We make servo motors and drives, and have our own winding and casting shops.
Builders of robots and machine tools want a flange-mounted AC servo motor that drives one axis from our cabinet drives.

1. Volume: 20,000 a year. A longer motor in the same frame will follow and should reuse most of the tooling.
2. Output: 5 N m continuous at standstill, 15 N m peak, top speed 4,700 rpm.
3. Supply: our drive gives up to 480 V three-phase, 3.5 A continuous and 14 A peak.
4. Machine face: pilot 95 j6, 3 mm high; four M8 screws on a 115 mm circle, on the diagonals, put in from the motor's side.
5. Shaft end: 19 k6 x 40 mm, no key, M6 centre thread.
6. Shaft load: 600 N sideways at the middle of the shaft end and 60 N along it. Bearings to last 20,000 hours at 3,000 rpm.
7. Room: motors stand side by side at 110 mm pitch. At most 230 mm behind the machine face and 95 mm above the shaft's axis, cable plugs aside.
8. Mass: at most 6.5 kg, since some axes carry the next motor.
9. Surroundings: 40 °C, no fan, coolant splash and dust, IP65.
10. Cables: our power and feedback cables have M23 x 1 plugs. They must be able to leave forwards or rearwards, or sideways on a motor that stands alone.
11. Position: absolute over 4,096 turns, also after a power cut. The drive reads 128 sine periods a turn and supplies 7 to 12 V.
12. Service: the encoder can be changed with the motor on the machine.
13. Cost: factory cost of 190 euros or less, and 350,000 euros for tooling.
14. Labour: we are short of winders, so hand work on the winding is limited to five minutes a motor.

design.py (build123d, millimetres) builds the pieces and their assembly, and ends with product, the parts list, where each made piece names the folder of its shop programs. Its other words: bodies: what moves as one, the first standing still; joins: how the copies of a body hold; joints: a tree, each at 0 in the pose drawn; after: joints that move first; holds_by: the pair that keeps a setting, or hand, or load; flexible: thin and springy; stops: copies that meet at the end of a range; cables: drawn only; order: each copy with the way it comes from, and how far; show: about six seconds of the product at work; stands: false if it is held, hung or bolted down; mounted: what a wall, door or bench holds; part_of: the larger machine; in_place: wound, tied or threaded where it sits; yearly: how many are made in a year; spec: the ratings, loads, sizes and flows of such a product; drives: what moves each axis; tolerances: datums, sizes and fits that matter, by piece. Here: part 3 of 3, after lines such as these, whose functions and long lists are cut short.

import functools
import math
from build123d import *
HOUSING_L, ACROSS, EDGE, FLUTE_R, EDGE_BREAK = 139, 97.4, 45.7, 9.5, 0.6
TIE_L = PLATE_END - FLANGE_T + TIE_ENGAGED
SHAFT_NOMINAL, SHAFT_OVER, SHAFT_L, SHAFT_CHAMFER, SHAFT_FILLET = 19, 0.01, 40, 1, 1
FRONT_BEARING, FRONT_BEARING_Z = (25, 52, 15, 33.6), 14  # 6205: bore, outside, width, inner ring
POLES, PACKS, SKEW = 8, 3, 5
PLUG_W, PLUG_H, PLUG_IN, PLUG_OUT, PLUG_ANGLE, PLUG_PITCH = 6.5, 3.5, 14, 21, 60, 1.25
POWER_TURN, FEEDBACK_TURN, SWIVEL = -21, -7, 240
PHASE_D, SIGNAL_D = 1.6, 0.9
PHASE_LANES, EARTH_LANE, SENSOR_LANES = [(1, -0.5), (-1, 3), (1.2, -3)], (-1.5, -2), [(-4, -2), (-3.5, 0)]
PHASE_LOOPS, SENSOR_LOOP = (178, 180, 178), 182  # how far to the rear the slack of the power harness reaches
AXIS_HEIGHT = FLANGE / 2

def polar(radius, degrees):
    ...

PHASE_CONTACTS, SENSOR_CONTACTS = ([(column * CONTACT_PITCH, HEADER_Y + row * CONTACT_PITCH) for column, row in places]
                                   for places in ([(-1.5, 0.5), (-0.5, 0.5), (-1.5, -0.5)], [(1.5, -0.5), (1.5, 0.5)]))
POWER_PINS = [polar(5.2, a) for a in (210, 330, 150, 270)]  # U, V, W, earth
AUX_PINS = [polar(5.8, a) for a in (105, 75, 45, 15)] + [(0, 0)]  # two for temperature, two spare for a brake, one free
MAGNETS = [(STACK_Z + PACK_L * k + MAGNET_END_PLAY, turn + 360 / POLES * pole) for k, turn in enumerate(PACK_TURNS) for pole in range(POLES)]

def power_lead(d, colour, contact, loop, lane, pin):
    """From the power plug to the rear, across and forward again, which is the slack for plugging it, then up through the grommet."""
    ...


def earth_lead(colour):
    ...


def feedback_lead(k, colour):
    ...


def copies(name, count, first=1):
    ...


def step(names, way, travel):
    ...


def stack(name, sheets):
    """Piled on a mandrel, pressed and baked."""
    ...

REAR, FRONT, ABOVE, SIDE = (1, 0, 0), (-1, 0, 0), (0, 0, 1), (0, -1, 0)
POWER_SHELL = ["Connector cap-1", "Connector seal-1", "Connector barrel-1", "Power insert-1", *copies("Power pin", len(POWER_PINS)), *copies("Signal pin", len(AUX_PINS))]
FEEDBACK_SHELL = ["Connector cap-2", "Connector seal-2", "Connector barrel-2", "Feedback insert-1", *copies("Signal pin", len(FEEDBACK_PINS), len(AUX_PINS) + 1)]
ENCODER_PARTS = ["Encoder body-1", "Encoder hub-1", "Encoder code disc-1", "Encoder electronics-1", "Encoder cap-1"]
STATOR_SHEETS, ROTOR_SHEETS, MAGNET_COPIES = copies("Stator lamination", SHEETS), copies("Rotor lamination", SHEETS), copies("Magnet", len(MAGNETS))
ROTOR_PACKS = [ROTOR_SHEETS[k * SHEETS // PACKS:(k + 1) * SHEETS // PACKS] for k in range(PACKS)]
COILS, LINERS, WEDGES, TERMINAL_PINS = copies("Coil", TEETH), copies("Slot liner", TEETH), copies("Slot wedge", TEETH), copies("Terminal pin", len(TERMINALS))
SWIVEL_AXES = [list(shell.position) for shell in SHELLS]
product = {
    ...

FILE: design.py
    "joints": [
        {"name": "shaft", "type": "hinge", "on": "frame", "moves": "rotor", "at": [FRONT_BEARING_Z, 0, AXIS_HEIGHT], "axis": [1, 0, 0]},
        {"name": "power swivel", "type": "hinge", "on": "frame", "moves": "power connector", "at": SWIVEL_AXES[0], "axis": [0, 0, 1],
         "range": [-90 - SWIVEL / 2 - POWER_TURN, -90 + SWIVEL / 2 - POWER_TURN], "after": {"feedback swivel": 90 - FEEDBACK_TURN}, "holds_by": ["Swivel O-ring-1", "Connector elbow-1"]},
        {"name": "feedback swivel", "type": "hinge", "on": "frame", "moves": "feedback connector", "at": SWIVEL_AXES[1], "axis": [0, 0, 1],
         "range": [90 - SWIVEL / 2 - FEEDBACK_TURN, 90 + SWIVEL / 2 - FEEDBACK_TURN], "after": {"power swivel": -90 - POWER_TURN}, "holds_by": ["Swivel O-ring-2", "Connector elbow-2"]},
    ],
    "stops": [{"joint": joint, "at": 90 * side + end * SWIVEL / 2 - turn, "between": [f"Connector elbow-{k}", f"Connector foot-{k}"]}
              for k, joint, side, turn in ((1, "power swivel", -1, POWER_TURN), (2, "feedback swivel", 1, FEEDBACK_TURN)) for end in (-1, 1)],
    "drives": [{"joint": "shaft", "by": ["Coil-1", "Magnet-1"], "rated": 5, "peak": 15, "speed": 4700 * 6, "brake": False}],
    # Supply, all from the drive in its cabinet, which also holds the stop circuit:
    # - inverter, 3 x 0 to 480 V, 3.1 A, 12.4 A peak: power pins 1 to 3 (15 A), leads U, V, W, keyed plug (13 A), connection board, 4 coils a phase, star point
    # - protective earth: power pin 4, green and yellow lead, earth lug on the rear shield
    # - temperature input, 2 mA: signal pins 1 and 2, red and blue leads, the same plug, sensor in the rear winding head
    # - encoder, 7 to 12 V, 60 mA, with sine, cosine and RS-485 pairs: feedback pins 1 to 8, harness, keyed plug
    "cables": [
        *[power_lead(PHASE_D, *run) for run in zip(("brown", "black", "grey"), PHASE_CONTACTS, PHASE_LOOPS, PHASE_LANES, POWER_PINS)],
        earth_lead("green"),  # green and yellow
        *[power_lead(SIGNAL_D, colour, contact, SENSOR_LOOP, lane, pin) for colour, contact, lane, pin in zip(("red", "blue"), SENSOR_CONTACTS, SENSOR_LANES, AUX_PINS)],
        # Four twisted pairs, drawn side by side
        *[feedback_lead(k, colour) for k, colour in enumerate(("red", "blue", "white", "brown", "pink", "black", "grey", "purple"))],
    ],
    "order": [
        stack("stator core", STATOR_SHEETS),
        *[stack(f"rotor pack {k + 1}", sheets) for k, sheets in enumerate(ROTOR_PACKS)],
        {"group": "board", "steps": [{"put": ["Connection board-1"]}, step("Stator socket-1", REAR, 5), step("Temperature sensor-1", FRONT, 5)]},
        {"group": "winding", "steps": [
            {"put": ["@stator core"]},
            step("End insulator-1", FRONT, 10),
            step("End insulator-2", REAR, 10),
            step(TERMINAL_PINS, REAR, 10),
            step(LINERS, REAR, 90),
            {"put": COILS, "in_place": "wound"},
            step(WEDGES, FRONT, 90),
            step("@board", REAR, 15)]},
        {"group": "stator", "steps": [
            {"put": ["Housing-1"]},
            step("Stator dowel-1", SIDE, 10),
            step("@winding", REAR, HOUSING_L),
            {"put": ["Potting-1"], "in_place": "poured"},
            step("Spring pin-1", FRONT, 12),
            step("Spring pin-2", REAR, 12)]},
        {"group": "front end", "steps": [
            {"put": ["Front shield-1"]},
            step("Front O-ring-1", REAR, 20),
            step(["Front bearing inner ring-1", "Front bearing outer ring-1"], REAR, 25),
            step("Bore circlip-1", REAR, 10)]},
        # For each pressing the shaft stands in a tube, on the shoulder of its drive end or of its core seat
        {"group": "rotor", "steps": [
            {"put": ["Shaft-1"]},
            *[step(name, REAR, HOUSING_L) for name in ("Balance ring-1", *(f"@rotor pack {k + 1}" for k in range(PACKS)), "Balance ring-2")],
            *[step(name, (0, *polar(1, angle)), 10) for name, (z, angle) in zip(MAGNET_COPIES, MAGNETS)],
            {"put": ["Rotor wrap-1"], "in_place": "wound"},
            step("@front end", FRONT, 75),  # a tube through the seal's bore pushes the inner ring
            step("Circlip-1", FRONT, 60),
            step("Seal sleeve-1", FRONT, 60),
            step(["Rear bearing inner ring-1", "Rear bearing outer ring-1"], REAR, 35)]},
        {"group": "rear end", "steps": [
            {"put": ["Rear shield-1"]},
            step("Rear O-ring-1", FRONT, 10),
            step("Wave washer-1", FRONT, 20),
            step("Bearing O-ring-1", FRONT, 12)]},
        {"group": "encoder", "steps": [
            {"put": ENCODER_PARTS},
            step("Encoder flexure-1", FRONT, 5),
            step(copies("Flexure screw", 2), FRONT, 10)]},
        {"group": "cover", "steps": [{"put": ["Rear cover-1"]}, step("Cover O-ring-1", FRONT, 10)]},
        {"put": ["@rotor"]},
        step("@stator", REAR, 175),
        step("@rear end", REAR, 40),
        step(copies("Tie screw", 4), REAR, TIE_L + 45),
        step("Shaft seal-1", FRONT, 55),
        step(copies("Connector gasket", 2), ABOVE, 10),
        step(copies("Connector foot", 2), ABOVE, 10),
        step(copies("Foot screw", 8), ABOVE, 25),
        step(copies("Swivel O-ring", 2), ABOVE, 12),
        step(copies("Connector elbow", 2), ABOVE, 15),
        # Each cap comes with its finished harness, whose plug drops through the neck into the open cup; the slit grommets follow from inside
        step(POWER_SHELL, (*polar(1, POWER_TURN), 0), 35),
        step(FEEDBACK_SHELL, (*polar(1, FEEDBACK_TURN), 0), 35),
        step(copies("Cap screw", 4), ABOVE, 15),
        {"put": ["Power grommet-1", "Feedback grommet-1"], "path": [[0, 0, -13.5], [40, 0, 0]]},
        step("Power plug-1", REAR, 55),
        step("Earth lug-1", REAR, 35),
        step("Lock washer-1", REAR, 35),
        step("Earth screw-1", REAR, 40),
        step("@encoder", REAR, 35),
        step("Encoder screw-1", REAR, 30),
        step(copies("Flexure screw", 2, 3), REAR, 40),
        {"put": ["Encoder plug-1"], "path": [[0, *polar(8, PLUG_ANGLE)], [15, 0, 0]]},
        step("@cover", REAR, 15),
        step(copies("Cover screw", 4), REAR, 20),
        step("Label pad-1", SIDE, 10),
        step("Rating label-1", SIDE, 10),
    ],
    "show": [{"move": {"shaft": 720}, "seconds": 1.5}, {"move": {"shaft": 630}, "seconds": 0.5}, {"move": {"power swivel": -69, "feedback swivel": 97}, "seconds": 1.2},
             {"move": {"shaft": -720}, "seconds": 1.8, "steady": True}, {"move": {"shaft": 0, "power swivel": 0, "feedback swivel": 0}, "seconds": 1.2}],
    "stands": False,
    "mounted": ["Front shield-1"],
    "part_of": "robot or machine axis",
    "spec": {"grams": 5400, "size": [247, 99, 135], "volts": 480, "ip": 65, "mates": [["Front shield-1", "PCD 115"], ["Shaft-1", "M6"]],
             "loads": [{"joint": "shaft", "newton_metres": 15}, {"on": "Shaft-1", "newtons": 600, "way": [0, 0, -1], "at": [-SHAFT_L / 2, 0, AXIS_HEIGHT]}]},
}
